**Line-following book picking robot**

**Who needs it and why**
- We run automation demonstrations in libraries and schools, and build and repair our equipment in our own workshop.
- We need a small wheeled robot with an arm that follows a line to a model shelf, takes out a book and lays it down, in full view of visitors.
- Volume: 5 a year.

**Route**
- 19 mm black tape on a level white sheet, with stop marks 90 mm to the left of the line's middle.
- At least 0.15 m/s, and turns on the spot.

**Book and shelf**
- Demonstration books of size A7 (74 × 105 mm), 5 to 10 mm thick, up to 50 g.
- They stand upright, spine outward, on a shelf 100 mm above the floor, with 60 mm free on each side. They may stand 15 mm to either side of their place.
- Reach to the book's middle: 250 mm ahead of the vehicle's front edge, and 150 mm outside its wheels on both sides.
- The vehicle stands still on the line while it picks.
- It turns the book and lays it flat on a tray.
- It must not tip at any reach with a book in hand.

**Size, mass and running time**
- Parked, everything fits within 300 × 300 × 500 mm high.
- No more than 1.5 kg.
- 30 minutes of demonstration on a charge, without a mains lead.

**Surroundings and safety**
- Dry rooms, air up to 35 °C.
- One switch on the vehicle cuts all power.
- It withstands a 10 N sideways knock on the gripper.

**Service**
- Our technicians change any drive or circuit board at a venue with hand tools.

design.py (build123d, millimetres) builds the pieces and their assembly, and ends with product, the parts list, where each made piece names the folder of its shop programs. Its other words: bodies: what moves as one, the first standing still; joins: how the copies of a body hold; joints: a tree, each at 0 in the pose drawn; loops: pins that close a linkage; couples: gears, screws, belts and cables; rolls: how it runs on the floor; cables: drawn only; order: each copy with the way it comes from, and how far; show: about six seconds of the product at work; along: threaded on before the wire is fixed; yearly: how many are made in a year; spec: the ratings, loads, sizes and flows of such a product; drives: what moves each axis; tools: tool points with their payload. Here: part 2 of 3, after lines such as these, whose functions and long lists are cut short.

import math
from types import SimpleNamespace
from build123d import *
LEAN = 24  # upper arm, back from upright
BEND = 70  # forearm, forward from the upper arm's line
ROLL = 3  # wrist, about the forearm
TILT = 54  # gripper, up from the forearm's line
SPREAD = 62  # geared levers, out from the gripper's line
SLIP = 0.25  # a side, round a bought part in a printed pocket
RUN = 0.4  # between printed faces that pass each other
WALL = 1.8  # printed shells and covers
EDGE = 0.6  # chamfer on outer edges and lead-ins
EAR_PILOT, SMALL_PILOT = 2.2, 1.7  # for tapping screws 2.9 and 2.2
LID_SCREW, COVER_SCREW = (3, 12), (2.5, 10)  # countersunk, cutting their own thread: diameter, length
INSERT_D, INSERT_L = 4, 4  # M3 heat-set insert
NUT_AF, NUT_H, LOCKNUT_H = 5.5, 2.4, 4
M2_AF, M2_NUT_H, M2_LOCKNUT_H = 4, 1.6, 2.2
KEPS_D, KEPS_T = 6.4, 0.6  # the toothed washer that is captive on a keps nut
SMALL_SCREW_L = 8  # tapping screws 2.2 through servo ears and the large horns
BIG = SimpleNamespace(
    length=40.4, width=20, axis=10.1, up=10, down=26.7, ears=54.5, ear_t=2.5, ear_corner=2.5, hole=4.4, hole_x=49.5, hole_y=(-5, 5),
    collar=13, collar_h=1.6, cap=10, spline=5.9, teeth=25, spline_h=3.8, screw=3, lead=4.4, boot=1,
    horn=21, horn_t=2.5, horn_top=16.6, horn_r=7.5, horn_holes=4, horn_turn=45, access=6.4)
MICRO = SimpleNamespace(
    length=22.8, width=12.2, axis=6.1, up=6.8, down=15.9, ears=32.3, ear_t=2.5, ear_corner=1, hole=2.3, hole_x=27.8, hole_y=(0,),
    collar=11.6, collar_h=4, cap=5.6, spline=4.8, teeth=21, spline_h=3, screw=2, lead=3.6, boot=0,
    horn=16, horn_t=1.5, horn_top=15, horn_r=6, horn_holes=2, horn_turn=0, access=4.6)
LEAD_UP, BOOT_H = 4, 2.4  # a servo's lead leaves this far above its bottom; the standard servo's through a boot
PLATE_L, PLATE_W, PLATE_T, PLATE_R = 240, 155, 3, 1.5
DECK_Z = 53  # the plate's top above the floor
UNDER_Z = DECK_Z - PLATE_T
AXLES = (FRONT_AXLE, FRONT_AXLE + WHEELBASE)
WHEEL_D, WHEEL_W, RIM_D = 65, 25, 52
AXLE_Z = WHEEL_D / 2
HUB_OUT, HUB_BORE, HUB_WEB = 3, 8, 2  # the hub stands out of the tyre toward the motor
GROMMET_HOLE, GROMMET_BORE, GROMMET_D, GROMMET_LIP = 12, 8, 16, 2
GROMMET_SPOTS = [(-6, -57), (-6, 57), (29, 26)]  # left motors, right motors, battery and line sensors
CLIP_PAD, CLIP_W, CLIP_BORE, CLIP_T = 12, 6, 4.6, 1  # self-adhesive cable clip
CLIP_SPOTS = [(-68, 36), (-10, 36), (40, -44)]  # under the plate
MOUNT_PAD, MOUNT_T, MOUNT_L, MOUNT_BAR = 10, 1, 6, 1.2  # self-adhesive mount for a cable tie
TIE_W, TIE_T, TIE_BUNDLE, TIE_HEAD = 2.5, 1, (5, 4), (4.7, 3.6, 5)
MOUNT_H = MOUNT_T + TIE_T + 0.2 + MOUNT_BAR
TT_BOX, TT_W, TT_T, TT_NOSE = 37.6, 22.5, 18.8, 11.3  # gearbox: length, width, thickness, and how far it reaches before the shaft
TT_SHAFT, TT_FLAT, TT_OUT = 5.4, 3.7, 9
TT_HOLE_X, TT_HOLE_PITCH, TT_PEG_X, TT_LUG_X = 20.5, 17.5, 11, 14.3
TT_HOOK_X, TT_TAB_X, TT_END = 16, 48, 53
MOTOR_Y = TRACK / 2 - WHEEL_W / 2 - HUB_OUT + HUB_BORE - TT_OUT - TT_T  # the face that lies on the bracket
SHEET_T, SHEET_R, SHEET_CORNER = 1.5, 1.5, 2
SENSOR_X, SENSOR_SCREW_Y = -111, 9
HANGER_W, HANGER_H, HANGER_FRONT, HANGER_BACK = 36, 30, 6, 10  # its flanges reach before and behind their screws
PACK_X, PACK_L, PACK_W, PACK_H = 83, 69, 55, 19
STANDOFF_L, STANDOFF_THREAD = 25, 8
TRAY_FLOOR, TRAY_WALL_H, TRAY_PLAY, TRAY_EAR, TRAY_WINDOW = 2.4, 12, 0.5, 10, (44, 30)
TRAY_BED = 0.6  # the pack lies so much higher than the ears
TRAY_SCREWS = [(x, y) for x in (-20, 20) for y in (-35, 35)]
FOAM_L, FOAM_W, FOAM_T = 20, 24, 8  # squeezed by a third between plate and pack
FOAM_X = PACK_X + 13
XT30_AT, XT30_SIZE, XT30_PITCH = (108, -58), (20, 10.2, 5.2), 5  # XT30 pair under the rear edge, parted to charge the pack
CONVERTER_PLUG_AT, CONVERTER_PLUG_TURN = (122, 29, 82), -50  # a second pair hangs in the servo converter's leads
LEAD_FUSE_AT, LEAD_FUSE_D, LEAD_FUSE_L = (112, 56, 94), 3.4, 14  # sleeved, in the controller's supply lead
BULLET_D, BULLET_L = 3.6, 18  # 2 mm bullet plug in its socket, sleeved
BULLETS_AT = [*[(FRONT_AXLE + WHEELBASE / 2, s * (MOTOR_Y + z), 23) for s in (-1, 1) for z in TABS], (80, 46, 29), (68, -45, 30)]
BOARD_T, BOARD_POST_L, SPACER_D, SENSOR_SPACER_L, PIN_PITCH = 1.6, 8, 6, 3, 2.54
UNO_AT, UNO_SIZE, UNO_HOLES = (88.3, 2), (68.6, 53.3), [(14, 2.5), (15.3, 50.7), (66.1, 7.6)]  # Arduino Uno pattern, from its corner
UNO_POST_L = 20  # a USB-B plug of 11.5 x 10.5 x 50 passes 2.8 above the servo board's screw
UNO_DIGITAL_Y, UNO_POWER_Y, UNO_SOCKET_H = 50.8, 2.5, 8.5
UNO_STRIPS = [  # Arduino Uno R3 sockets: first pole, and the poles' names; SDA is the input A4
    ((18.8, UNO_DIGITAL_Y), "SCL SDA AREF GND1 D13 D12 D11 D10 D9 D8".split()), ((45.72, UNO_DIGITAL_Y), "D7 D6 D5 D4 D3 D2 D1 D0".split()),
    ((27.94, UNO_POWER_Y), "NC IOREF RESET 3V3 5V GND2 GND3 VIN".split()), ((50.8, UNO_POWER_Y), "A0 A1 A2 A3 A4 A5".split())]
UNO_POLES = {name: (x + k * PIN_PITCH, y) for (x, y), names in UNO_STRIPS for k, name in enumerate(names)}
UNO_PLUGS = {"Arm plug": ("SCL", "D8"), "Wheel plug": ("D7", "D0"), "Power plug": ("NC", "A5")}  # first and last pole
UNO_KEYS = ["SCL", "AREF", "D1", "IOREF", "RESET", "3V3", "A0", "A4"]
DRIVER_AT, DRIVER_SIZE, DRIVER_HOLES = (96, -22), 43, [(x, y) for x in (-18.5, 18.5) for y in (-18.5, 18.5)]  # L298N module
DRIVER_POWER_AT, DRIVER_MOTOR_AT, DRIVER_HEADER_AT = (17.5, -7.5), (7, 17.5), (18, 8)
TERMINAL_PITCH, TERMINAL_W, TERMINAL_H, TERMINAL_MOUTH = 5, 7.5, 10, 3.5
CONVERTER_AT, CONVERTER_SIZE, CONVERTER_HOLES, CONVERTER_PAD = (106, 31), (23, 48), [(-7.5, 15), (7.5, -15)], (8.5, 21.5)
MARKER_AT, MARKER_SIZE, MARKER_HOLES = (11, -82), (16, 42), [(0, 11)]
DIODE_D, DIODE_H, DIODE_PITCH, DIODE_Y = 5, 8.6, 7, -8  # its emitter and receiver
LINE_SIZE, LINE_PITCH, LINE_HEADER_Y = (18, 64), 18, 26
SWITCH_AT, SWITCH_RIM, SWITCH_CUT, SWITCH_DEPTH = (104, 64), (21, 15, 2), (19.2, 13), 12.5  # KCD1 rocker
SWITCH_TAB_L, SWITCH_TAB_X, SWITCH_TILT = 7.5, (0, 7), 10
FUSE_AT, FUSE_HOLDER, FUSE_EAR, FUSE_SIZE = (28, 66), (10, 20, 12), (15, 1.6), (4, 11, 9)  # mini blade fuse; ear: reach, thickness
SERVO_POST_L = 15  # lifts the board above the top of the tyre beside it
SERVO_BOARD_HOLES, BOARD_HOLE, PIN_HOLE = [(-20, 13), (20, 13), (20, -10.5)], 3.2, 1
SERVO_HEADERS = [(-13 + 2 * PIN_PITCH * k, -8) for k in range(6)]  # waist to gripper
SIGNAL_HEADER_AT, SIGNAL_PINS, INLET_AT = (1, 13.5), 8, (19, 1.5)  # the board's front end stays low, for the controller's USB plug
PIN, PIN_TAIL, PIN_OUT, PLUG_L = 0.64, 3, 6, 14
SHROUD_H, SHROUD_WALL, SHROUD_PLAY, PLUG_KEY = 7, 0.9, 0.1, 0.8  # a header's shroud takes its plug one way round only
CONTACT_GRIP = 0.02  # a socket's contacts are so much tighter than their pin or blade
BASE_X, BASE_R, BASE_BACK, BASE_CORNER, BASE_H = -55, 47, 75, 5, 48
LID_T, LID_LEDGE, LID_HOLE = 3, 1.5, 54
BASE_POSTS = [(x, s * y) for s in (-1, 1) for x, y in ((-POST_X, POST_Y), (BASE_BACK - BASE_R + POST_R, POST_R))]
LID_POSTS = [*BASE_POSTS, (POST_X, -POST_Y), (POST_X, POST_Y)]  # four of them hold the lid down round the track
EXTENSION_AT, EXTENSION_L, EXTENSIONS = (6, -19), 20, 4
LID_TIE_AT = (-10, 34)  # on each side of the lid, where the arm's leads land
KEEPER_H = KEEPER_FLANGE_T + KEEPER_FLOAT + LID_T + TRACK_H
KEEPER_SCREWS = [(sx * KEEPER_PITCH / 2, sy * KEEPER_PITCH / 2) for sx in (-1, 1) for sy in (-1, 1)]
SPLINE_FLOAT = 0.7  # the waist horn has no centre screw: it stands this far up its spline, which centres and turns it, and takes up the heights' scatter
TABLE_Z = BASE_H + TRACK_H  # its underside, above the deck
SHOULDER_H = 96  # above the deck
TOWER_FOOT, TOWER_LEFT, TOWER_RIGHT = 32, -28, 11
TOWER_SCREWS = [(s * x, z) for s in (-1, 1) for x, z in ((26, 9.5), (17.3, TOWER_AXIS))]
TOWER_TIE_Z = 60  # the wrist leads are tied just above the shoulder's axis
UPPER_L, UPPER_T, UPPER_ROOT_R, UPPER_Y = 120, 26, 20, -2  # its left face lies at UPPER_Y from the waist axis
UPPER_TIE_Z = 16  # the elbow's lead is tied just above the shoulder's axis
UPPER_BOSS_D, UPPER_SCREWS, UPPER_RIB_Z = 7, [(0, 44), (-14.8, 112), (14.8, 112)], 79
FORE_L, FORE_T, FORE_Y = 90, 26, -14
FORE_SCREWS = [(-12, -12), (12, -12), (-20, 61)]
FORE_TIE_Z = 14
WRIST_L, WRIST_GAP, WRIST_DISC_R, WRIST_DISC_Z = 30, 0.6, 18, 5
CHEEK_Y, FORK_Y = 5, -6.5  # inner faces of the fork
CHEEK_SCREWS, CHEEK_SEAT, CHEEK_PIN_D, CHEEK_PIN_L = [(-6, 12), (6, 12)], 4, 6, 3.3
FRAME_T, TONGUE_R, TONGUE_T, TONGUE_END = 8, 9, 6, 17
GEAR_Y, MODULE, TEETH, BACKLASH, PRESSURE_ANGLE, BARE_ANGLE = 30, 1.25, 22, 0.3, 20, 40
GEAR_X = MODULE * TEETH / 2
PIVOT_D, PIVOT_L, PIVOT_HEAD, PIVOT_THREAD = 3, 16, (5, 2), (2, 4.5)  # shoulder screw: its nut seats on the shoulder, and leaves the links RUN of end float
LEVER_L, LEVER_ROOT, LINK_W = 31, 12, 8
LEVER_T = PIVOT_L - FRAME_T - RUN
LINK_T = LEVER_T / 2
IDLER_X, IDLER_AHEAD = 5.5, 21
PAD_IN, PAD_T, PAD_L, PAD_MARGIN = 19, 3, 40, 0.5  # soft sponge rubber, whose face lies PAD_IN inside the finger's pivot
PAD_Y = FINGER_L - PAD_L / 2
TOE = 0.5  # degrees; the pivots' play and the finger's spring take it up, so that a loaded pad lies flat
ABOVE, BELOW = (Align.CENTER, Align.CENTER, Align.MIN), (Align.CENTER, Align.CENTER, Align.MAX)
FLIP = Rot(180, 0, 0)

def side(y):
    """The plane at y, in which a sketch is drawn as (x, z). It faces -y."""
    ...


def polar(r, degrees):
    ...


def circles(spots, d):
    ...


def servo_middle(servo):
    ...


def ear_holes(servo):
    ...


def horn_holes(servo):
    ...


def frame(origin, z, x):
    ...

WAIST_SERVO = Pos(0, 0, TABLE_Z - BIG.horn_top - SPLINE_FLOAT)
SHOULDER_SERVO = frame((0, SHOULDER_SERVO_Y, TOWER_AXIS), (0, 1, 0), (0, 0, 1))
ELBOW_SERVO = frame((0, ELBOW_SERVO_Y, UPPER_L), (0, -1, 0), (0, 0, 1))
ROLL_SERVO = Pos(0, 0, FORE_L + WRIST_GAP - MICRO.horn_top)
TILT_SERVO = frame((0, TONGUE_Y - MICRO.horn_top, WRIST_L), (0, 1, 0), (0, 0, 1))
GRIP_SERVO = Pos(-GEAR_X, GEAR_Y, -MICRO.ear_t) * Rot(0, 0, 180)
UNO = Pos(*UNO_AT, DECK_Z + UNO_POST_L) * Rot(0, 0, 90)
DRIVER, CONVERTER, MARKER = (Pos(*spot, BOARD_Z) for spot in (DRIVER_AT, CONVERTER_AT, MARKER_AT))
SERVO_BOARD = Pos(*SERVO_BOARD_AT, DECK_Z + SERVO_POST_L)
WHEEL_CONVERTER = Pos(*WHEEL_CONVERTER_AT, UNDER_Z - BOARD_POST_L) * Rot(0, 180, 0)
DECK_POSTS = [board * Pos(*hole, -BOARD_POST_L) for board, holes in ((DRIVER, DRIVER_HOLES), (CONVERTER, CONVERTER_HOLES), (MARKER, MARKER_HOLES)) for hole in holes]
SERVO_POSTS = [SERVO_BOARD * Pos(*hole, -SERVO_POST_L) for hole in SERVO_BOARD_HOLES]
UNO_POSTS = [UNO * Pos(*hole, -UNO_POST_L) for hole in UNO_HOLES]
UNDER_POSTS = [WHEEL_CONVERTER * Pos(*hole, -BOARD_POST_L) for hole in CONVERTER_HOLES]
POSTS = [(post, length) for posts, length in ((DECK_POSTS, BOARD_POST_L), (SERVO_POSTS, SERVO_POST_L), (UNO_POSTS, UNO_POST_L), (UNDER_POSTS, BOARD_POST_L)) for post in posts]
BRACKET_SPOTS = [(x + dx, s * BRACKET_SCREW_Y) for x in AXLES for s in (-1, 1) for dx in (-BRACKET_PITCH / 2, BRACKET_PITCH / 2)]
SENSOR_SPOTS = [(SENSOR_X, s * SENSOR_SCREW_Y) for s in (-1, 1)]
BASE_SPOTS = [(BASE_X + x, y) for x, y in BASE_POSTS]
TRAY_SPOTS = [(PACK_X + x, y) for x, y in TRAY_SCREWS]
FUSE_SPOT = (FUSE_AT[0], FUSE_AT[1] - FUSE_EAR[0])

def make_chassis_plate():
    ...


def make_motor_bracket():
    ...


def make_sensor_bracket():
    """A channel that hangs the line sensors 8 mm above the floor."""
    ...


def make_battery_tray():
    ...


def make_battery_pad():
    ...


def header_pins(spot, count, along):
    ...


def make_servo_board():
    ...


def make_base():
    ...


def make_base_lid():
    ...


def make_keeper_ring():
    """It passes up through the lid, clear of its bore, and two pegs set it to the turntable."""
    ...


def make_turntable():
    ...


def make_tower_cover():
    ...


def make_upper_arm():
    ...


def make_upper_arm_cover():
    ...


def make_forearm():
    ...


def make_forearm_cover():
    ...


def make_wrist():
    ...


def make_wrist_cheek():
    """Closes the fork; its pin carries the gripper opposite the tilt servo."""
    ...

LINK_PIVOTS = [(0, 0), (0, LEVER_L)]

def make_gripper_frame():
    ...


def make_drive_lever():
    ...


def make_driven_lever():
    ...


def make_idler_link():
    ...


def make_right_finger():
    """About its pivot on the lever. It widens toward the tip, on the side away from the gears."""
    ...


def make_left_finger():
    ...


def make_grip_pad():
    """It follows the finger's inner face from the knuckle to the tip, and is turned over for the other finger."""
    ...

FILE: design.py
# ---------------------------------------------------------------- bought: servos

def make_servo_case(servo):
    middle = servo_middle(servo)
    with BuildPart() as case:
        with BuildSketch(Plane.XY.offset(-servo.down)):
            with Locations((middle, 0)):
                RectangleRounded(servo.length, servo.width, 1)
        extrude(amount=servo.down + servo.up)
        with BuildSketch(Plane.XY.offset(-2), Plane.XY.offset(LEAD_UP + 1.5 - servo.down)):  # seams of gear cap, body and bottom cover
            with Locations((middle, 0)):
                Rectangle(servo.length + 1, servo.width + 1)
                RectangleRounded(servo.length - 0.5, servo.width - 0.5, 0.8, mode=Mode.SUBTRACT)
        extrude(amount=0.3, mode=Mode.SUBTRACT)
        with BuildSketch() as ears:
            with Locations((middle, 0)):
                Rectangle(servo.ears, servo.width)
            chamfer(ears.vertices(), servo.ear_corner)
            with Locations(*ear_holes(servo)):
                Circle(servo.hole / 2, mode=Mode.SUBTRACT)
        extrude(amount=servo.ear_t)
        with BuildSketch(Plane.XY.offset(servo.up)):
            Circle(servo.collar / 2)
            with Locations((-servo.collar / 2 - servo.cap * 0.15, 0)):
                Circle(servo.cap / 2)
        extrude(amount=servo.collar_h)
        with Locations((0, 0, servo.up + servo.collar_h)):
            Cylinder(servo.spline / 2 + 0.05, 4, align=BELOW, mode=Mode.SUBTRACT)
        with Locations((middle, 0, -servo.down)):  # the four case screws, with their cross heads in wells
            with GridLocations(servo.length - servo.width / 4, servo.width * 3 / 4, 2, 2):
                Cylinder(servo.width / 10, 0.8, align=ABOVE, mode=Mode.SUBTRACT)
                Cylinder(servo.width / 12, 0.8, align=ABOVE)
                for turn in (0, 90):
                    Box(servo.width / 9, servo.width / 36, 0.5, rotation=(0, 0, turn), align=ABOVE, mode=Mode.SUBTRACT)
        if servo.boot:
            with Locations((servo.axis, 0, LEAD_UP - servo.down)):
                Box(2 * servo.boot, servo.lead - SLIP, BOOT_H)
    return case.part


def spline_outline(servo):
    with BuildSketch() as spline:
        Polygon(*[polar(servo.spline / 2 - 0.3 * (k % 2), k * 180 / servo.teeth) for k in range(2 * servo.teeth)], align=None)
    return spline.sketch


def make_servo_output(servo):
    collar = servo.up + servo.collar_h
    with BuildPart() as output:
        with Locations((0, 0, collar + 0.4)):
            Cylinder(servo.spline / 2, 4.4, align=BELOW)
        extrude(Pos(0, 0, collar + 0.4) * spline_outline(servo), amount=servo.spline_h - 0.4)
        with Locations((0, 0, collar + servo.spline_h)):
            Cylinder(servo.screw / 2, 6, align=BELOW, mode=Mode.SUBTRACT)
    return output.part


def make_servo_horn(servo):
    collar = servo.up + servo.collar_h
    with BuildPart() as horn:
        with Locations((0, 0, servo.horn_top)):
            Cylinder(servo.horn / 2, servo.horn_t, align=BELOW)
            Cylinder(servo.spline / 2 + 1.2, servo.horn_top - collar - 0.5, align=BELOW)
            Hole(servo.screw / 2 + 0.1)
            with Locations(*horn_holes(servo)):
                Hole(1.15)
        extrude(Pos(0, 0, collar) * spline_outline(servo), amount=servo.spline_h, mode=Mode.SUBTRACT)
    return horn.part


# ---------------------------------------------------------------- bought: wheel drives

def make_gearbox():
    with BuildPart() as box:
        with BuildSketch() as outline:
            with Locations((TT_NOSE, 0)):
                Rectangle(TT_BOX, TT_W, align=(Align.MAX, Align.CENTER))
            fillet(outline.vertices().group_by(Axis.X)[-1], 5)
        extrude(amount=TT_T)
        chamfer(box.edges().group_by(Axis.Z)[0] + box.edges().group_by(Axis.Z)[-1], 0.5)
        with BuildSketch(Plane.XY.offset(TT_T / 2)):  # front lug
            with Locations((TT_LUG_X - 3, 0)):
                SlotCenterToCenter(6, 5.4)
            with Locations((TT_LUG_X, 0)):
                Circle(1.5, mode=Mode.SUBTRACT)
        extrude(amount=1.5, both=True)
        with Locations((0, 0, TT_T)):
            Cylinder(4.5, 0.8)
        with Locations((-TT_PEG_X, 0, 0)):
            Cylinder(2, 2, align=BELOW)  # locating peg
        with Locations((-TT_HOOK_X, 0, TT_T / 2)):
            Box(2, TT_W + 1.6, 3)  # hooks for the motor's strap
        with Locations(*[(-TT_HOLE_X, s * TT_HOLE_PITCH / 2, TT_T) for s in (-1, 1)]):
            Hole(1.55)
        Hole(TT_SHAFT / 2 + 0.1)
    return box.part


def make_motor_can():
    with BuildPart() as can:
        with BuildSketch(Plane.YZ.offset(TT_NOSE - TT_BOX)):
            with Locations((0, TT_T / 2)):
                Circle(10.1)
                Rectangle(21, 15.1, mode=Mode.INTERSECT)
        extrude(amount=TT_BOX - TT_NOSE - TT_END + 3)
        with BuildSketch(Plane.YZ.offset(3 - TT_END)):  # rear bearing
            with Locations((0, TT_T / 2)):
                Circle(5)
        extrude(amount=-2)
        with Locations((-TT_TAB_X, 0, TT_T / 2)):
            Box(0.4, 2.2, TT_T - 0.4)  # solder tabs
    return can.part


def make_motor_strap():
    with BuildPart() as strap:
        with BuildSketch(Plane.XY.offset(TT_T / 2)):
            with Locations((2 - TT_HOOK_X, 0)):
                Rectangle(TT_END - TT_HOOK_X + 2, TT_W + 1.8, align=(Align.MAX, Align.CENTER))
                Rectangle(TT_END - TT_HOOK_X + 1, TT_W + 0.2, align=(Align.MAX, Align.CENTER), mode=Mode.SUBTRACT)
        extrude(amount=2.7, both=True)
        with Locations((-TT_HOOK_X, 0, TT_T / 2)):
            Box(2.2, TT_W + 4, 3.2, mode=Mode.SUBTRACT)
    return strap.part


def flatted(play=0):
    with BuildSketch() as section:
        Circle(TT_SHAFT / 2 + play)
        Rectangle(TT_FLAT + 2 * play, 2 * TT_SHAFT, mode=Mode.INTERSECT)
    return section.sketch


def make_wheel_shaft():
    with BuildPart() as shaft:
        Cylinder(TT_SHAFT / 2, TT_T + TT_OUT - HUB_BORE - 0.2, align=ABOVE)
        extrude(flatted(), amount=TT_T + TT_OUT)
        with Locations((0, 0, TT_T + TT_OUT)):
            Cylinder(SMALL_PILOT / 2, 7, align=BELOW, mode=Mode.SUBTRACT)
    return shaft.part


def make_wheel_hub():
    with BuildPart() as hub:
        with BuildSketch(Plane.XY.offset(1)):
            Circle(RIM_D / 2)
            Circle(RIM_D / 2 - 1.5, mode=Mode.SUBTRACT)
        extrude(amount=WHEEL_W - 2)
        with BuildSketch(Plane.XY.offset(WHEEL_W - 9)):  # five twin spokes
            Circle(8)
            with PolarLocations(RIM_D / 4, 5):
                with GridLocations(0, 5, 1, 2):
                    Rectangle(RIM_D / 2 - 2, 2.5)
        extrude(amount=5)
        with Locations((0, 0, -HUB_OUT)):
            Cylinder(4.8, WHEEL_W + HUB_OUT - 4, align=ABOVE)
        extrude(Pos(0, 0, -HUB_OUT) * flatted(), amount=HUB_BORE, mode=Mode.SUBTRACT)
        with Locations((0, 0, WHEEL_W)):
            CounterBoreHole(1.2, 2.8, WHEEL_W + HUB_OUT - HUB_BORE - HUB_WEB)
    return hub.part


def make_tyre():
    with BuildPart() as tyre:
        with BuildSketch(Plane.XZ) as section:
            with Locations((RIM_D / 2, 0)):
                Rectangle((WHEEL_D - RIM_D) / 2, WHEEL_W, align=Align.MIN)
            fillet(section.vertices().group_by(Axis.X)[-1], 4)
            with Locations((WHEEL_D / 2, WHEEL_W / 2)):
                with GridLocations(0, 7, 1, 2):
                    Rectangle(2, 1.2, mode=Mode.SUBTRACT)
        revolve(axis=Axis.Z)
        for z, start in ((3.5, 0), (WHEEL_W - 3.5, 7.5)):  # tread blocks on both shoulders
            with Locations((0, 0, z)):
                with PolarLocations(WHEEL_D / 2, 24, start):
                    Box(2, 1.6, 9, mode=Mode.SUBTRACT)
    return tyre.part


# ---------------------------------------------------------------- bought: electrics

def blocks(*rows, round_ones=()):
    """Parts that stand on a board: (x, y, length, width, height), and round ones (x, y, diameter, height)."""
    with BuildPart() as parts:
        for x, y, *size in rows:
            with Locations((x, y, BOARD_T)):
                Box(*size, align=ABOVE)
        for x, y, d, height in round_ones:
            with Locations((x, y, BOARD_T)):
                Cylinder(d / 2, height, align=ABOVE)
    return parts.part


def make_module_board(size, holes, middle=(0, 0)):
    with BuildPart() as board:
        with BuildSketch():
            with Locations(middle):
                RectangleRounded(*size, 1)
            with Locations(*holes):
                Circle(BOARD_HOLE / 2, mode=Mode.SUBTRACT)
        extrude(amount=BOARD_T)
    return board.part


def make_controller_metal():
    """USB-B socket, radio can, crystal and capacitors."""
    with BuildPart() as metal:
        add(blocks((1.7, 38, 16, 12, 11), (28, 37, 16, 18, 3), (19, 23, 4.5, 10, 3.5), round_ones=[(18, 10, 6.3, 5.5), (25, 10, 6.3, 5.5)]))
        with Locations((-6.3, 38, BOARD_T + 5.5)):
            Box(16, 8.5, 8, mode=Mode.SUBTRACT)
    return metal.part


def make_controller_sockets():
    """Pin sockets, supply jack and the microcontroller."""
    strips = [(x + (len(names) - 1) * PIN_PITCH / 2, y, len(names) * PIN_PITCH, PIN_PITCH, UNO_SOCKET_H) for (x, y), names in UNO_STRIPS]
    with BuildPart() as sockets:
        add(blocks(*strips, (4.5, 8, 12.6, 9, 11), (47, 17, 35, 9, 6), (52, 34, 9, 9, 1.2)))
        with Locations(*[(*pole, BOARD_T + UNO_SOCKET_H) for pole in UNO_POLES.values()]):
            Box(PIN - CONTACT_GRIP, PIN, PIN_OUT, align=BELOW, mode=Mode.SUBTRACT)
        extrude(circles(UNO_HOLES, SPACER_D - SLIP), amount=BOARD_T + UNO_SOCKET_H, mode=Mode.SUBTRACT)  # one strip's end is pared for a screw's head
        with Locations(Location((-1.8, 8, BOARD_T + 6.5), (0, 90, 0))):
            Cylinder(3.15, 18, mode=Mode.SUBTRACT)
    return sockets.part


def make_key_peg():
    with BuildPart() as peg:
        Box(PIN, PIN, PIN_OUT, align=BELOW)
        chamfer(peg.edges().group_by(Axis.Z)[0], PIN / 4)
    return peg.part


def make_controller_plug(name):
    """A crimp housing as long as its strip, from its first pole; no pin stands over a key peg."""
    (first, y), (last, _) = (UNO_POLES[pole] for pole in UNO_PLUGS[name])
    count = round((last - first) / PIN_PITCH) + 1
    keys = [round((x - first) / PIN_PITCH) for x, row in (UNO_POLES[pole] for pole in UNO_KEYS) if row == y and first <= x <= last]
    with BuildPart() as plug:
        with Locations(((last - first) / 2, 0)):
            Box(count * PIN_PITCH, PIN_PITCH, PLUG_L, align=ABOVE)
        with Locations(*[(k * PIN_PITCH, 0) for k in range(count) if k not in keys]):
            Box(PIN, PIN, PIN_OUT - 0.5, align=BELOW)
        chamfer(plug.edges().group_by(Axis.Z)[0], PIN / 4)
    return plug.part


def make_driver_sink():
    """Finned heat sink with the bridge on it, and the regulator."""
    with BuildPart() as sink:
        add(blocks((-13, 0, 16, 23, 24), (-2.7, 0, 4.6, 20, 17), (9, 0, 6, 6, 2.3), (*DRIVER_HEADER_AT, PIN_PITCH, 15, PLUG_L)))
        with Locations((-15, 0, BOARD_T)):
            with GridLocations(0, 4.4, 1, 5):
                Box(13, 3, 24, align=ABOVE, mode=Mode.SUBTRACT)
    return sink.part


DRIVER_TERMINALS = [(Location(DRIVER_POWER_AT, 0), 3), *[(Location((DRIVER_MOTOR_AT[0], s * DRIVER_MOTOR_AT[1]), s * 90), 2) for s in (-1, 1)]]


def make_driver_terminals():
    with BuildPart() as terminals:
        for place, poles in DRIVER_TERMINALS:
            with Locations(Pos(0, 0, BOARD_T) * place):
                Box(TERMINAL_W, poles * TERMINAL_PITCH, TERMINAL_H, align=ABOVE)
                with GridLocations(0, TERMINAL_PITCH, 1, poles):
                    with Locations((TERMINAL_W / 2, 0, TERMINAL_MOUTH)):
                        Box(4, 3.2, 3.6, mode=Mode.SUBTRACT)
                    with Locations((0, 0, TERMINAL_H)):
                        Cylinder(1.7, 3, mode=Mode.SUBTRACT)
    return terminals.part


def make_driver_capacitors():
    return blocks(round_ones=[(4.5, s * 8.5, 8, 10) for s in (-1, 1)])


def make_converter_coil():
    with BuildPart() as coil:
        with Locations((-3, -9, BOARD_T + 2.7)):
            Torus(4.5, 2.8)
        split(bisect_by=Plane.XY.offset(BOARD_T))
    return coil.part


def make_converter_sink():
    """Heat sink over the switch, the capacitors, and the trimmers for voltage and current."""
    with BuildPart() as sink:
        add(blocks((0, 5, 20, 11, 10), (8.5, -3.6, 4.5, 4.2, 10), (8.5, -8.4, 4.5, 4.2, 10), round_ones=[(3, 16.5, 8, 11), (0, -20.3, 6.3, 11)]))
        with Locations((0, 5, BOARD_T + 2)):
            with GridLocations(3.7, 0, 5, 1):
                Box(2.2, 11, 8, align=ABOVE, mode=Mode.SUBTRACT)
    return sink.part


def make_marker_optics():
    """Comparator and trimmer above the board; an infrared emitter and a receiver look down past the plate's edge."""
    with BuildPart() as optics:
        add(blocks((0, 17.5, 6, 5, 1.6), (0, 1, 7, 7, 5), (0, -18, 3 * PIN_PITCH, PIN_PITCH, PLUG_L)))
        with Locations(*[(s * DIODE_PITCH / 2, DIODE_Y, 0) for s in (-1, 1)]):
            Cylinder(DIODE_D / 2 + 0.4, 1, align=BELOW)
            Cylinder(DIODE_D / 2, DIODE_H - DIODE_D / 2, align=BELOW)
            with Locations((0, 0, DIODE_D / 2 - DIODE_H)):
                Sphere(DIODE_D / 2)
    return optics.part


def make_line_optics():
    """Three TCRT5000 reflex sensors under the board, a trimmer above it."""
    with BuildPart() as optics:
        add(blocks((0, -LINE_HEADER_Y, 7, 7, 5), (0, LINE_HEADER_Y, 5 * PIN_PITCH, PIN_PITCH, PLUG_L)))
        with GridLocations(0, LINE_PITCH, 1, 3):
            Box(10.2, 5.8, 5.5, align=BELOW)
            with GridLocations(4.6, 0, 2, 1):
                Cylinder(1.5, 7, align=BELOW)
    return optics.part


def make_battery_pack():
    """Three 18650 cells side by side in a sleeve, with the protection board across their end."""
    with BuildPart() as pack:
        with BuildSketch(Plane.YZ):
            with Locations((0, PACK_H / 2)):
                SlotOverall(PACK_W, PACK_H)
        extrude(amount=PACK_L / 2, both=True)
        fillet(pack.edges().group_by(Axis.X)[0] + pack.edges().group_by(Axis.X)[-1], 1)
    return pack.part


def make_switch_housing():
    end = SWITCH_CUT[0] / 2 - 0.15
    with BuildPart() as housing:
        with BuildSketch():
            RectangleRounded(*SWITCH_RIM[:2], 1)
        extrude(amount=SWITCH_RIM[2])
        chamfer(housing.faces().sort_by(Axis.Z)[-1].edges(), 0.5)
        Box(2 * end, SWITCH_CUT[1] - 0.3, SWITCH_DEPTH, align=BELOW)
        with BuildSketch(Plane.XZ):  # barbs that catch under the plate
            Polygon((end, -PLATE_T), (end + 0.6, -PLATE_T), (end, -8), align=None)
            mirror(about=Plane.YZ)
        extrude(amount=3, both=True)
        with Locations((0, 0, -4.6)):
            Box(SWITCH_CUT[0] - 2.3, SWITCH_CUT[1] - 1.7, 10, align=ABOVE, mode=Mode.SUBTRACT)
        with Locations(Location((0, 0, SWITCH_RIM[2] / 2), (90, 0, 0))):
            Cylinder(0.65, SWITCH_CUT[1] - 0.8, mode=Mode.SUBTRACT)
        with Locations(*[(x, 0, -SWITCH_DEPTH) for x in SWITCH_TAB_X]):
            Box(0.8, 4.8, SWITCH_TAB_L, align=BELOW)
    return housing.part


def make_switch_rocker():
    r = SWITCH_CUT[0] / 2 - 1.3
    rise = 1.3 + r * math.tan(math.radians(SWITCH_TILT))
    with BuildPart() as rocker:
        with BuildSketch(Plane.XZ):
            Circle(r)
            Polygon((0, 1.3), (-r, rise), (-r, -2), (r, -2), (r, rise), align=None, mode=Mode.INTERSECT)
        extrude(amount=SWITCH_CUT[1] / 2 - 1, both=True)
        Cylinder(0.6, SWITCH_CUT[1] - 0.9, rotation=(90, 0, 0))
    return rocker.part


def make_fuse_holder():
    with BuildPart() as holder:
        Box(*FUSE_HOLDER, align=ABOVE)
        fillet(holder.edges().filter_by(Axis.Z), 2)
        with BuildSketch():
            with Locations((0, -FUSE_EAR[0] / 2)):
                SlotCenterToCenter(FUSE_EAR[0], 8, rotation=90)
            with Locations((0, -FUSE_EAR[0])):
                Circle(BOARD_HOLE / 2, mode=Mode.SUBTRACT)
        extrude(amount=FUSE_EAR[1])
        with Locations((0, 0, FUSE_HOLDER[2])):
            with GridLocations(0, 8.1, 1, 2):
                Box(0.8 - CONTACT_GRIP, 2.8, 7.5, align=BELOW, mode=Mode.SUBTRACT)
    return holder.part


def make_fuse():
    with BuildPart() as fuse:
        Box(*FUSE_SIZE, align=ABOVE)
        chamfer(fuse.faces().sort_by(Axis.Z)[-1].edges(), 0.5)
        with GridLocations(0, 8.1, 1, 2):
            Box(0.8, 2.8, 7, align=BELOW)
    return fuse.part


def make_lead_fuse():
    """An axial fuse, soldered into a lead that runs along z, in its heat-shrink sleeve."""
    with BuildPart() as fuse:
        Cylinder(LEAD_FUSE_D / 2, LEAD_FUSE_L)
        chamfer(fuse.edges().filter_by(GeomType.CIRCLE), EDGE)
    return fuse.part


def make_bullet_plug():
    """A mated pair in a lead that runs along z; the two halves are one solid"""
    with BuildPart() as plug:
        Cylinder(BULLET_D / 2, BULLET_L)
        chamfer(plug.edges().filter_by(GeomType.CIRCLE), EDGE)
    return plug.part


def plug_outline(count, play=0):
    """Two bevelled corners are the key."""
    with BuildSketch() as outline:
        Rectangle(PIN_PITCH + 2 * play, count * PIN_PITCH + 2 * play)
        chamfer(outline.vertices().group_by(Axis.X)[-1], PLUG_KEY)
    return outline.sketch


def make_header_strip(count):
    rim = 2 * (SHROUD_PLAY + SHROUD_WALL)
    with BuildPart() as strip:
        Box(PIN_PITCH + rim, count * PIN_PITCH + rim, PIN_PITCH + SHROUD_H, align=ABOVE)
        extrude(Pos(0, 0, PIN_PITCH) * plug_outline(count, SHROUD_PLAY), amount=SHROUD_H, mode=Mode.SUBTRACT)
        chamfer(strip.faces().sort_by(Axis.Z)[-1].inner_wires().edges(), EDGE / 2)
        with Locations(*header_pins((0, 0), count, (0, 1))):
            Box(PIN, PIN, PIN_PITCH, align=ABOVE, mode=Mode.SUBTRACT)
    return strip.part


def make_header_pin():
    with BuildPart() as pin:
        with Locations((0, 0, -PIN_TAIL)):
            Box(PIN, PIN, PIN_TAIL + PIN_PITCH + PIN_OUT, align=ABOVE)
        chamfer(pin.edges().group_by(Axis.Z)[0] + pin.edges().group_by(Axis.Z)[-1], PIN / 4)
    return pin.part


def make_plug(count):
    """A crimp housing for pins at 2.54 mm."""
    with BuildPart() as plug:
        extrude(plug_outline(count), amount=PLUG_L)
        with Locations(*header_pins((0, 0), count, (0, 1))):
            Box(PIN - CONTACT_GRIP, PIN, PIN_OUT + 0.5, align=ABOVE, mode=Mode.SUBTRACT)
    return plug.part


def make_extension_plug():
    """A servo plug in its extension socket, on edge; the two halves are one solid"""
    with BuildPart() as plug:
        Box(EXTENSION_L, PIN_PITCH, 3 * PIN_PITCH, align=ABOVE)
        chamfer(plug.faces().sort_by(Axis.Z)[-1].edges(), 0.4)
    return plug.part


def make_battery_plug():
    """A mated XT30 pair, keyed by one round side; the two halves are one solid"""
    with BuildPart() as plug:
        Box(*XT30_SIZE, align=BELOW)
        fillet(plug.edges().filter_by(Axis.X).group_by(Axis.Y)[0], 1.8)
    return plug.part


def make_grommet():
    with BuildPart() as grommet:
        with Locations((0, 0, GROMMET_LIP / 2), (0, 0, -PLATE_T - GROMMET_LIP / 2)):
            Cylinder(GROMMET_D / 2, GROMMET_LIP)
        fillet(grommet.edges(), 0.4 * GROMMET_LIP)
        Cylinder(GROMMET_HOLE / 2, PLATE_T, align=BELOW)
        Hole(GROMMET_BORE / 2)
        fillet(grommet.edges().filter_by(GeomType.CIRCLE).filter_by(lambda e: abs(e.radius - GROMMET_BORE / 2) < 0.01), 0.2 * GROMMET_LIP)
    return grommet.part


def make_cable_clip():
    """A sticky pad with a split ring, whose axis is x."""
    with BuildPart() as clip:
        with BuildSketch(Plane.YZ):
            with Locations((0, -CLIP_T - CLIP_BORE / 2)):
                Circle(CLIP_BORE / 2 + 0.8)
                Circle(CLIP_BORE / 2, mode=Mode.SUBTRACT)
                Rectangle(1, CLIP_BORE, align=(Align.CENTER, Align.MAX), mode=Mode.SUBTRACT)
        extrude(amount=CLIP_W / 2, both=True)
        Box(CLIP_PAD, CLIP_PAD, CLIP_T + 0.2, align=BELOW)
    return clip.part


def make_tie_mount():
    """A sticky pad with a bar for the tie to pass under; the leads lie along x."""
    with BuildPart() as mount:
        with BuildSketch():
            RectangleRounded(MOUNT_PAD, MOUNT_PAD, 1)
        extrude(amount=MOUNT_T)
        Box(MOUNT_L, TIE_BUNDLE[0], MOUNT_H, align=ABOVE)
        with Locations((0, 0, MOUNT_T)):
            Box(TIE_W + 0.5, MOUNT_PAD, MOUNT_H, align=ABOVE, mode=Mode.SUBTRACT)
        with BuildSketch(Plane.YZ):
            with Locations((0, MOUNT_H - MOUNT_BAR / 2)):
                SlotOverall(TIE_BUNDLE[0], MOUNT_BAR)
        extrude(amount=MOUNT_L / 2, both=True)
    return mount.part


def make_cable_tie():
    """Drawn tight round the mount's bar and the leads."""
    wide, high = TIE_BUNDLE[0], TIE_BUNDLE[1] + MOUNT_BAR
    middle = MOUNT_H - MOUNT_BAR + high / 2
    with BuildPart() as tie:
        with BuildSketch(Plane.YZ):
            with Locations((0, middle)):
                RectangleRounded(wide + 2 * TIE_T, high + 2 * TIE_T, MOUNT_BAR / 2 + TIE_T)
                RectangleRounded(wide, high, MOUNT_BAR / 2, mode=Mode.SUBTRACT)
        extrude(amount=TIE_W / 2, both=True)
        with Locations((0, (wide + TIE_T + TIE_HEAD[1]) / 2, middle)):
            Box(*TIE_HEAD)
    return tie.part


# ---------------------------------------------------------------- bought: fasteners

def cross_recess(d):
    with BuildSketch() as cross:
        Rectangle(d, d / 4)
        Rectangle(d / 4, d)
    return cross.sketch


def make_pan_screw(d, length, head_d, head_h, point=0):
    """ISO 7045, or a tapping screw where it has a point."""
    tip = (0.1 * d, point) if point else (0.38 * d, 0.12 * d)
    with BuildPart() as screw:
        with BuildSketch(Plane.XZ):
            with BuildLine():
                Polyline((0.3 * head_d, head_h), (0, head_h), (0, -length), (tip[0], -length), (d / 2, tip[1] - length), (d / 2, 0), (head_d / 2, 0), (head_d / 2, 0.45 * head_h))
                TangentArc((head_d / 2, 0.45 * head_h), (0.3 * head_d, head_h), tangent=(0, 1))
            make_face()
        revolve(axis=Axis.Z)
        extrude(Pos(0, 0, head_h) * cross_recess(d), amount=-0.6 * head_h, mode=Mode.SUBTRACT)
    return screw.part


def make_m3_screw(length):
    return make_pan_screw(3, length, 5.6, 2.4)


def make_small_tapping_screw(length):
    return make_pan_screw(2.2, length, 4.2, 1.8, point=1.8)


def make_countersunk_screw(d, length):
    with BuildPart() as screw:
        with BuildSketch(Plane.XZ):
            Polygon((0, 0), (0, -length), (0.1, -length), (d / 2, 1.2 * d - length), (d / 2, -d / 2), (d, 0), align=None)
        revolve(axis=Axis.Z)
        extrude(cross_recess(d), amount=-0.4 * d, mode=Mode.SUBTRACT)
    return screw.part


def make_shoulder_screw():
    """From the underside of its head: a ground shoulder, then the thread."""
    (head_d, head_h), (thread_d, thread_l) = PIVOT_HEAD, PIVOT_THREAD
    with BuildPart() as screw:
        Cylinder(head_d / 2, head_h, align=ABOVE)
        Cylinder(PIVOT_D / 2, PIVOT_L, align=BELOW)
        chamfer(screw.edges().group_by(Axis.Z)[-1] + screw.edges().group_by(Axis.Z)[0], 0.1)
        with Locations((0, 0, -PIVOT_L)):
            Cylinder(thread_d / 2, thread_l, align=BELOW)
        chamfer(screw.edges().group_by(Axis.Z)[0], 0.25)
        with BuildSketch(Plane.XY.offset(head_h)):
            RegularPolygon(1, 6, major_radius=False)
        extrude(amount=-1.3, mode=Mode.SUBTRACT)
    return screw.part


def make_nut(d=3, across=NUT_AF, height=NUT_H, lock=0):
    with BuildPart() as nut:
        with BuildSketch():
            RegularPolygon(across / 2, 6, major_radius=False)
        extrude(amount=height)
        if lock:
            with Locations((0, 0, height)):
                Cone(0.95 * across / 2, 0.8 * across / 2, lock - height, align=ABOVE)
        Hole(d / 2)
    return nut.part


def make_keps_nut():
    with BuildPart() as nut:
        with BuildSketch():
            Circle(KEPS_D / 2)
            with PolarLocations(KEPS_D / 2, 9):
                Rectangle(1.2, 0.7, mode=Mode.SUBTRACT)
        extrude(amount=KEPS_T)
        add(Pos(0, 0, KEPS_T) * make_nut())
        Hole(1.5)
    return nut.part


def make_sleeve(outside, bore, length, align=ABOVE):
    with BuildPart() as sleeve:
        Cylinder(outside / 2, length, align=align)
        Hole(bore / 2)
    return sleeve.part


def make_standoff(length, thread):
    with BuildPart() as standoff:
        with BuildSketch():
            RegularPolygon(NUT_AF / 2, 6, major_radius=False)
        extrude(amount=length)
        with Locations((0, 0, 0), (0, 0, length - thread)):
            Cylinder(1.5, thread, align=ABOVE, mode=Mode.SUBTRACT)
    return standoff.part


# ---------------------------------------------------------------- where everything stands

BASE = Pos(BASE_X, 0, DECK_Z)
TABLE = BASE * Pos(0, 0, TABLE_Z)
KEEPER = TABLE * Pos(0, 0, -KEEPER_H)
UPPER = BASE * Pos(0, UPPER_Y, SHOULDER_H) * Rot(0, LEAN, 0)
FORE = UPPER * Pos(0, FORE_Y, UPPER_L) * Rot(0, -BEND, 0)
WRIST = FORE * Pos(0, 0, FORE_L) * Rot(0, 0, ROLL)
TONGUE = WRIST * Pos(0, 0, WRIST_L) * Rot(0, TILT, 0)
HAND = TONGUE * frame((-TONGUE_R, 0, 0), (1, 0, 0), (0, 1, 0))

# The gripper's two parallelograms, left then right
LEVERS = [HAND * Pos(s * GEAR_X, GEAR_Y, FRAME_T + RUN) * Rot(0, 0, -s * SPREAD) for s in (-1, 1)]
IDLERS = [HAND * Pos(s * IDLER_X, GEAR_Y + IDLER_AHEAD, 0) * Rot(0, 0, -s * SPREAD) for s in (-1, 1)]
FINGERS = [lever * Pos(0, LEVER_L, -FRAME_T - RUN) * Rot(0, 0, s * SPREAD) for s, lever in zip((-1, 1), LEVERS)]
PADS = [finger * Pos(s * (PAD_T - PAD_IN), PAD_Y, 0) * Rot(0, 0, s * TOE) * frame((PAD_T * (s < 0), 0, 0), (-1, 0, 0), (0, 0, 1)) for s, finger in zip((-1, 1), FINGERS)]
# Each pivot, at the face under the screw's head
PIVOTS = [
    LEVERS[1] * Pos(0, 0, LEVER_T),
    *[lever * Pos(0, LEVER_L, LEVER_T) for lever in LEVERS],
    *[idler * Pos(*spot, FRAME_T + RUN / 2 + LINK_T) for idler in IDLERS for spot in LINK_PIVOTS]]

# Servo cases, and their outputs as the driven links have turned them: waist, shoulder, elbow; roll, tilt, grip
BIG_CASES = [BASE * WAIST_SERVO, TABLE * SHOULDER_SERVO, UPPER * ELBOW_SERVO]
BIG_OUTPUTS = [case * Rot(0, 0, turn) for case, turn in zip(BIG_CASES, (0, LEAN, BEND))]
BIG_HORNS = [BIG_OUTPUTS[0] * Pos(0, 0, SPLINE_FLOAT), *BIG_OUTPUTS[1:]]
MICRO_CASES = [FORE * ROLL_SERVO, WRIST * TILT_SERVO, HAND * GRIP_SERVO]
MICRO_HORNS = [case * Rot(0, 0, turn) for case, turn in zip(MICRO_CASES, (ROLL, TILT, SPREAD))]

# Front left, front right, rear left, rear right; the motor cans point toward the middle
CORNERS = [(x, way, s) for x, way in zip(AXLES, (-1, 1)) for s in (-1, 1)]
MOTORS = [frame((x, s * MOTOR_Y, AXLE_Z), (0, s, 0), (way, 0, 0)) for x, way, s in CORNERS]
WHEELS = [motor * Pos(0, 0, TT_T + TT_OUT - HUB_BORE + HUB_OUT) for motor in MOTORS]
MOTOR_BOLTS = [motor * Pos(-TT_HOLE_X, s * TT_HOLE_PITCH / 2, 0) for motor in MOTORS for s in (-1, 1)]

LINE_BOARD = Pos(SENSOR_X, 0, UNDER_Z - HANGER_H - SENSOR_SPACER_L - BOARD_T)
PACK = Pos(PACK_X, 0, UNDER_Z - STANDOFF_L)
SWITCH = Pos(*SWITCH_AT, DECK_Z)
FUSE = Pos(*FUSE_AT, DECK_Z)
SERVO_PINS = [SERVO_BOARD * Pos(*spot, BOARD_T) for spot in SERVO_HEADERS]
SIGNAL_PIN_ROW = SERVO_BOARD * Pos(*SIGNAL_HEADER_AT, BOARD_T) * Rot(0, 0, 90)
EXTENSION_PLUGS = [Pos(EXTENSION_AT[0], EXTENSION_AT[1] + (k - (EXTENSIONS - 1) / 2) * (PIN_PITCH + 0.3), DECK_Z + BASE_H) for k in range(EXTENSIONS)]
CONVERTERS = [CONVERTER, WHEEL_CONVERTER]
BATTERY_PLUG = Pos(*XT30_AT, UNDER_Z)
CONVERTER_PLUG = Pos(*CONVERTER_PLUG_AT) * Rot(0, 0, CONVERTER_PLUG_TURN) * Rot(90, 0, 0) * Pos(0, 0, XT30_SIZE[2] / 2)
LEAD_FUSE = Pos(*LEAD_FUSE_AT)
BULLETS = [frame(spot, (1, 0, 0), (0, 1, 0)) for spot in BULLETS_AT]
UNO_SOCKETS = {name: UNO * Pos(*pole, BOARD_T + UNO_SOCKET_H) for name, pole in UNO_POLES.items()}

# The arm's leads are tied left and right on the lid, on the elbow servo, on the forearm, and on each side of the shoulder,
# so that no loop is long enough to reach a tyre
TIES = [
    *[frame((LID_TIE_AT[0], s * LID_TIE_AT[1], DECK_Z + BASE_H), (0, 0, 1), (0, -s, 0)) for s in (-1, 1)],
    BIG_CASES[2] * frame((0, 0, -BIG.down), (0, 0, -1), (-1, 0, 0)),
    FORE * frame((0, -FORE_T / 2, FORE_TIE_Z), (0, -1, 0), (0, 0, -1)),
    TABLE * frame((0, TOWER_LEFT, TOWER_TIE_Z), (0, -1, 0), (0, 0, -1)),
    UPPER * frame((0, UPPER_T, UPPER_TIE_Z), (0, 1, 0), (0, 0, -1))]


def ear_screws(case, servo, from_below=False):
    return [case * (Pos(*hole, 0) * FLIP if from_below else Pos(*hole, servo.ear_t)) for hole in ear_holes(servo)]


def horn_screws(horn, servo):
    return [horn * Pos(*hole, servo.horn_top - servo.horn_t) * FLIP for hole in horn_holes(servo)]


def side_screws(link, y, spots):
    return [link * side(y).location * Pos(spot) for spot in spots]


if __name__ == "__main__":
    motor_bracket, idler_link, grip_pad = make_motor_bracket(), make_idler_link(), make_grip_pad()
    gearbox, motor_can, motor_strap, wheel_shaft, wheel_hub, tyre = make_gearbox(), make_motor_can(), make_motor_strap(), make_wheel_shaft(), make_wheel_hub(), make_tyre()
    big_case, big_output, big_horn = make_servo_case(BIG), make_servo_output(BIG), make_servo_horn(BIG)
    micro_case, micro_output, micro_horn = make_servo_case(MICRO), make_servo_output(MICRO), make_servo_horn(MICRO)
    m3 = {length: make_m3_screw(length) for length in (6, 8, 10, 25)}
    m2 = {length: make_pan_screw(2, length, 4, 1.6) for length in (5, 8)}
    m2_nut, ear_screw = make_nut(2, M2_AF, M2_NUT_H), make_pan_screw(2.9, 9.5, 5.5, 2.4, point=2.3)
    small = {length: make_small_tapping_screw(length) for length in (6.5, SMALL_SCREW_L, 9.5)}
    lid_screw, cover_screw = make_countersunk_screw(*LID_SCREW), make_countersunk_screw(*COVER_SCREW)
    nut, locknut, insert = make_keps_nut(), make_nut(lock=LOCKNUT_H), make_sleeve(INSERT_D, 3, INSERT_L, BELOW)
    pivot_screw, pivot_nut = make_shoulder_screw(), make_nut(2, M2_AF, M2_NUT_H, M2_LOCKNUT_H)
    standoff, board_post = make_standoff(STANDOFF_L, STANDOFF_THREAD), make_standoff(BOARD_POST_L, BOARD_POST_L / 2)
    servo_post, tie_mount, cable_tie = make_standoff(SERVO_POST_L, SERVO_POST_L / 2), make_tie_mount(), make_cable_tie()
    converter_board, converter_coil, converter_sink = make_module_board(CONVERTER_SIZE, CONVERTER_HOLES), make_converter_coil(), make_converter_sink()
    sensor_spacer, grommet, cable_clip = make_sleeve(SPACER_D, BOARD_HOLE, SENSOR_SPACER_L), make_grommet(), make_cable_clip()
    servo_header, servo_plug, extension_plug = make_header_strip(3), make_plug(3), make_extension_plug()
    servo_pin, signal_pin = make_header_pin(), make_header_pin()
    controller_post, key_peg, bullet_plug = make_standoff(UNO_POST_L, UNO_POST_L / 2), make_key_peg(), make_bullet_plug()
    assembly = Compound(children=[
        Pos(0, 0, UNDER_Z) * make_chassis_plate(),  # Chassis plate-1
        *[Pos(*spot, DECK_Z) * grommet for spot in GROMMET_SPOTS],  # Grommet
        *[Pos(*spot, UNDER_Z) * cable_clip for spot in CLIP_SPOTS],  # Cable clip
        *[Pos(x, s * MOTOR_Y, UNDER_Z) * Rot(0, 0, 90 - 90 * s) * motor_bracket for x, _, s in CORNERS],  # Motor bracket
        Pos(SENSOR_X, 0, UNDER_Z) * make_sensor_bracket(),  # Sensor bracket-1
        *[Pos(*spot, DECK_Z) * m3[8] for spot in BRACKET_SPOTS + SENSOR_SPOTS],  # Bracket screw
        *[Pos(*spot, UNDER_Z - SHEET_T) * FLIP * nut for spot in BRACKET_SPOTS + SENSOR_SPOTS],  # Bracket nut
        *[place * gearbox for place in MOTORS],  # Gearbox
        *[place * motor_can for place in MOTORS],  # Motor can
        *[place * motor_strap for place in MOTORS],  # Motor strap
        *[place * wheel_shaft for place in MOTORS],  # Wheel shaft
        *[place * Pos(0, 0, TT_T) * m3[25] for place in MOTOR_BOLTS],  # Motor screw
        *[place * Pos(0, 0, -SHEET_T) * FLIP * nut for place in MOTOR_BOLTS],  # Motor nut
        *[place * wheel_hub for place in WHEELS],  # Wheel hub
        *[place * tyre for place in WHEELS],  # Tyre
        *[place * Pos(0, 0, TT_T + TT_OUT + HUB_WEB) * small[6.5] for place in MOTORS],  # Wheel screw

        LINE_BOARD * make_module_board(LINE_SIZE, [(0, y) for _, y in SENSOR_SPOTS]),  # Line sensor board-1
        LINE_BOARD * make_line_optics(),  # Line sensor optics-1
        *[LINE_BOARD * Pos(0, y, BOARD_T) * sensor_spacer for _, y in SENSOR_SPOTS],  # Sensor spacer
        *[LINE_BOARD * Pos(0, y, 0) * FLIP * m3[10] for _, y in SENSOR_SPOTS],  # Sensor screw
        *[Pos(*spot, UNDER_Z - HANGER_H + SHEET_T) * nut for spot in SENSOR_SPOTS],  # Sensor nut

        *[Pos(*spot, UNDER_Z - STANDOFF_L) * standoff for spot in TRAY_SPOTS],  # Standoff
        *[Pos(*spot, DECK_Z) * m3[8] for spot in TRAY_SPOTS],  # Standoff screw
        Pos(FOAM_X, 0, UNDER_Z - FOAM_T) * make_battery_pad(),  # Battery pad-1
        PACK * Pos(0, 0, TRAY_BED) * make_battery_pack(),  # Battery pack-1
        BATTERY_PLUG * make_battery_plug(),  # Battery plug-1
        PACK * make_battery_tray(),  # Battery tray-1
        *[PACK * Pos(*spot, -TRAY_FLOOR) * FLIP * m3[8] for spot in TRAY_SCREWS],  # Tray screw

        UNO * make_module_board(UNO_SIZE, UNO_HOLES, (UNO_SIZE[0] / 2, UNO_SIZE[1] / 2)),  # Controller board-1
        UNO * make_controller_metal(),  # Controller cans-1
        UNO * make_controller_sockets(),  # Controller sockets-1
        *[UNO_SOCKETS[pole] * key_peg for pole in UNO_KEYS],  # Key peg
        UNO_SOCKETS[UNO_PLUGS["Arm plug"][0]] * make_controller_plug("Arm plug"),  # Arm plug-1
        UNO_SOCKETS[UNO_PLUGS["Wheel plug"][0]] * make_controller_plug("Wheel plug"),  # Wheel plug-1
        UNO_SOCKETS[UNO_PLUGS["Power plug"][0]] * make_controller_plug("Power plug"),  # Power plug-1
        LEAD_FUSE * make_lead_fuse(),  # Controller fuse-1
        *[place * bullet_plug for place in BULLETS],  # Bullet plug
        DRIVER * make_module_board((DRIVER_SIZE, DRIVER_SIZE), DRIVER_HOLES),  # Driver board-1
        DRIVER * make_driver_sink(),  # Driver heat sink-1
        DRIVER * make_driver_terminals(),  # Driver terminals-1
        DRIVER * make_driver_capacitors(),  # Driver capacitors-1
        *[place * converter_board for place in CONVERTERS],  # Converter board
        *[place * converter_coil for place in CONVERTERS],  # Converter coil
        *[place * converter_sink for place in CONVERTERS],  # Converter heat sink
        CONVERTER_PLUG * make_battery_plug(),  # Converter plug-1
        MARKER * make_module_board(MARKER_SIZE, MARKER_HOLES),  # Marker sensor board-1
        MARKER * make_marker_optics(),  # Marker sensor optics-1
        SERVO_BOARD * make_servo_board(),  # Servo board-1
        *[place * servo_header for place in SERVO_PINS],  # Servo header
        *[place * Pos(pin) * servo_pin for place in SERVO_PINS for pin in header_pins((0, 0), 3, (0, 1))],  # Servo pin
        *[place * Pos(0, 0, PIN_PITCH) * servo_plug for place in SERVO_PINS],  # Servo plug
        SIGNAL_PIN_ROW * make_header_strip(SIGNAL_PINS),  # Signal header-1
        *[SIGNAL_PIN_ROW * Pos(pin) * signal_pin for pin in header_pins((0, 0), SIGNAL_PINS, (0, 1))],  # Signal pin
        SIGNAL_PIN_ROW * Pos(0, 0, PIN_PITCH) * make_plug(SIGNAL_PINS),  # Signal plug-1
        *[place * board_post for place in DECK_POSTS + UNDER_POSTS],  # Board post
        *[place * servo_post for place in SERVO_POSTS],  # Servo board post
        *[place * controller_post for place in UNO_POSTS],  # Controller post
        *[place * Pos(0, 0, length + BOARD_T) * m3[6] for place, length in POSTS],  # Board screw
        *[place * Pos(0, 0, -PLATE_T) * FLIP * m3[6] for place, _ in POSTS],  # Post screw
        SWITCH * make_switch_housing(),  # Switch housing-1
        SWITCH * Pos(0, 0, SWITCH_RIM[2] / 2) * Rot(0, SWITCH_TILT, 0) * make_switch_rocker(),  # Switch rocker-1
        FUSE * make_fuse_holder(),  # Fuse holder-1
        FUSE * Pos(0, 0, FUSE_HOLDER[2]) * make_fuse(),  # Fuse-1
        Pos(*FUSE_SPOT, DECK_Z + FUSE_EAR[1]) * m3[10],  # Holder screw-1
        Pos(*FUSE_SPOT, UNDER_Z) * FLIP * locknut,  # Holder nut-1

        BASE * make_base(),  # Base-1
        *[BASE * Pos(spot) * FLIP * insert for spot in BASE_POSTS],  # Base insert
        *[Pos(*spot, UNDER_Z) * FLIP * m3[8] for spot in BASE_SPOTS],  # Base screw
        BASE * Pos(0, 0, BASE_H - LID_T) * make_base_lid(),  # Base lid-1
        *[BASE * Pos(*spot, BASE_H) * lid_screw for spot in LID_POSTS],  # Lid screw
        *[place * extension_plug for place in EXTENSION_PLUGS],  # Extension plug
        *[place * tie_mount for place in TIES],  # Tie mount
        *[place * cable_tie for place in TIES],  # Cable tie

        *[place * big_case for place in BIG_CASES[::2]],  # Servo case
        *[place * big_output for place in BIG_OUTPUTS[::2]],  # Servo output
        BIG_CASES[1] * make_servo_case(BIG),  # Shoulder servo case-1
        BIG_OUTPUTS[1] * make_servo_output(BIG),  # Shoulder servo output-1
        *[place * big_horn for place in BIG_HORNS],  # Servo horn
        *[place * Pos(0, 0, BIG.horn_top) * m3[6] for place in BIG_HORNS[1:]],  # Centre screw
        *[place * ear_screw for case, below in zip(BIG_CASES, (False, True, False)) for place in ear_screws(case, BIG, below)],  # Ear screw
        *[place * small[SMALL_SCREW_L] for horn in BIG_HORNS for place in horn_screws(horn, BIG)],  # Horn screw
        *[place * micro_case for place in MICRO_CASES],  # Micro servo case
        *[place * micro_output for place in MICRO_HORNS],  # Micro servo output
        *[place * micro_horn for place in MICRO_HORNS],  # Micro servo horn
        *[place * Pos(0, 0, MICRO.horn_top) * m2[5] for place in MICRO_HORNS],  # Micro centre screw
        *[place * small[SMALL_SCREW_L] for case, below in zip(MICRO_CASES, (False, True, True)) for place in ear_screws(case, MICRO, below)],  # Micro ear screw
        *[place * small[6.5] for horn in MICRO_HORNS[:2] for place in horn_screws(horn, MICRO)],  # Micro horn screw
        *[place * m2[8] for place in horn_screws(MICRO_HORNS[2], MICRO)],  # Lever horn screw
        *[LEVERS[0] * Pos(*hole, LEVER_T) * m2_nut for hole in horn_holes(MICRO)],  # Lever nut

        TABLE * make_turntable(),  # Turntable-1
        KEEPER * make_keeper_ring(),  # Keeper ring-1
        *[KEEPER * Pos(spot) * FLIP * lid_screw for spot in KEEPER_SCREWS],  # Keeper screw
        TABLE * Pos(0, TOWER_LEFT + WALL, 0) * make_tower_cover(),  # Tower cover-1
        UPPER * make_upper_arm(),  # Upper arm-1
        UPPER * make_upper_arm_cover(),  # Upper arm cover-1
        FORE * make_forearm(),  # Forearm-1
        FORE * Pos(0, WALL - FORE_T / 2, 0) * make_forearm_cover(),  # Forearm cover-1
        *[place * cover_screw for cover in ((TABLE, TOWER_LEFT, TOWER_SCREWS), (UPPER, 0, UPPER_SCREWS), (FORE, -FORE_T / 2, FORE_SCREWS)) for place in side_screws(*cover)],  # Cover screw
        WRIST * make_wrist(),  # Wrist-1
        WRIST * make_wrist_cheek(),  # Wrist cheek-1
        *[place * FLIP * small[9.5] for place in side_screws(WRIST, CHEEK_Y + CHEEK_SEAT, CHEEK_SCREWS)],  # Cheek screw

        HAND * make_gripper_frame(),  # Gripper frame-1
        LEVERS[0] * make_drive_lever(),  # Drive lever-1
        LEVERS[1] * make_driven_lever(),  # Driven lever-1
        *[idler * Pos(0, 0, z) * idler_link for idler in IDLERS for z in (FRAME_T + RUN / 2, -RUN / 2 - LINK_T)],  # Idler link
        FINGERS[0] * make_left_finger(),  # Left finger-1
        FINGERS[1] * make_right_finger(),  # Right finger-1
        *[place * grip_pad for place in PADS],  # Grip pad
        *[place * pivot_screw for place in PIVOTS],  # Pivot screw
        *[place * Pos(0, 0, -PIVOT_L) * FLIP * pivot_nut for place in PIVOTS],  # Pivot locknut
    ])


# ---------------------------------------------------------------- the product

def at(place, x=0, y=0, z=0):
    return list((place * Pos(x, y, z)).position)


def way(place, x=0, y=0, z=1):
    return list((place * Pos(x, y, z)).position - place.position)


def copies(name, first, last=None):
    return [f"{name}-{k}" for k in range(first, (last or first) + 1)]


def made(name, material, finish):
    return {name: {"folder": name.lower().replace(" ", "_"), "material": material, "finish": finish}}


def unit(sold_as, *parts, **more):
    """A bought unit; each part is (name, material, finish, grams)."""
    return {name: {"bought": sold_as, "material": material, "finish": finish, "grams": grams, **more.get(name.split()[-1], {})} for name, material, finish, grams in parts}


def tapped(d, pitch, *spans):
    return {"threads": [{"male": False, "d": d, "pitch": pitch, "from": [0, 0, a], "to": [0, 0, b]} for a, b in spans]}


def spline_thread(servo, pitch):
    top = servo.up + servo.collar_h + servo.spline_h
    return tapped(servo.screw, pitch, (top, top - 6))


GREY = "#9fadc0 plastic"
PRINTED = ["Base", "Base lid", "Keeper ring", "Turntable", "Tower cover", "Upper arm", "Upper arm cover", "Forearm", "Forearm cover", "Wrist", "Wrist cheek",
           "Gripper frame", "Drive lever", "Driven lever", "Idler link", "Left finger", "Right finger"]
# Centre screws, lever nuts and the screws in brass standoffs go in with thread-locker, which is kept off the acrylic.
STANDARD = {
    "ISO7045 M3x6": ["Centre screw", "Board screw", "Post screw"], "ISO7045 M3x8": ["Bracket screw", "Standoff screw", "Tray screw", "Base screw"],
    "ISO7045 M3x10": ["Sensor screw", "Holder screw"], "ISO7045 M3x25": ["Motor screw"],
    "ISO7045 M2x5": ["Micro centre screw"], "ISO7045 M2x8": ["Lever horn screw"], "ISO4032 M2": ["Lever nut"],
    "ISO10511 M2": ["Pivot locknut"], "ISO10511 M3": ["Holder nut"], "INSERT M3x4": ["Base insert"],
    "TAPPING 2.9x9.5": ["Ear screw"], "TAPPING 2.2x9.5": ["Cheek screw"], "TAPPING 2.2x8": ["Horn screw", "Micro ear screw"],
    "TAPPING 2.2x6.5": ["Wheel screw", "Micro horn screw"], "WOOD 3x12": ["Lid screw", "Keeper screw"], "WOOD 2.5x10": ["Cover screw"]}
KEPS_NUT = {"bought": "keps nut M3, with captive toothed washer", "material": "zinc steel", "finish": "zinc steel", "grams": 0.45, **tapped(3, 0.5, (KEPS_T, KEPS_T + NUT_H))}

PIECES = {
    **made("Chassis plate", "acrylic", "#17151a plastic"),
    **made("Motor bracket", "aluminium 5052-H32", "aluminium"),
    **made("Sensor bracket", "aluminium 5052-H32", "aluminium"),
    **made("Battery tray", "PLA", GREY),
    **made("Battery pad", "foam", "black rubber"),
    **made("Grip pad", "foam", "dark grey rubber"),  # soft closed-cell CR sponge rubber
    **made("Servo board", "FR4", "#c8861e plastic"),
    **{name: entry for piece in PRINTED for name, entry in made(piece, "PLA", GREY).items()},
    **{name: {"bought": size} for size, names in STANDARD.items() for name in names},
    **{name: KEPS_NUT for name in ("Bracket nut", "Motor nut", "Sensor nut")},
    **unit("shoulder screw 3 x 16, M2, stainless", ("Pivot screw", "stainless steel 303", "stainless steel", 1.3),
           screw={"threads": [{"male": True, "d": PIVOT_THREAD[0], "pitch": 0.4, "from": [0, 0, -PIVOT_L], "to": [0, 0, -PIVOT_L - PIVOT_THREAD[1]]}]}),
    **unit("hobby servo standard 55 g, metal gears, 1 N m at 6 V, 2 A", ("Servo case", "pa6, glass-filled", "black plastic", 53.8), ("Servo output", "brass", "brass", 1.2), output=spline_thread(BIG, 0.5)),
    **unit("hobby servo standard 60 g, digital, 180 deg, 2 N m at 6.8 V, 2.6 A", ("Shoulder servo case", "pa6, glass-filled", "black plastic", 58.8), ("Shoulder servo output", "brass", "brass", 1.2),
           output=spline_thread(BIG, 0.5)),
    **unit("hobby servo micro 13 g, metal gears, 0.2 N m at 6 V, 0.8 A", ("Micro servo case", "pa6, glass-filled", "black plastic", 12.7), ("Micro servo output", "brass", "brass", 0.7), output=spline_thread(MICRO, 0.4)),
    **unit("round servo horn 21 mm, 25 teeth", ("Servo horn", "pa6", "black plastic", 1.1)),
    **unit("round servo horn 16 mm, 21 teeth", ("Micro servo horn", "pa6", "black plastic", 0.4)),
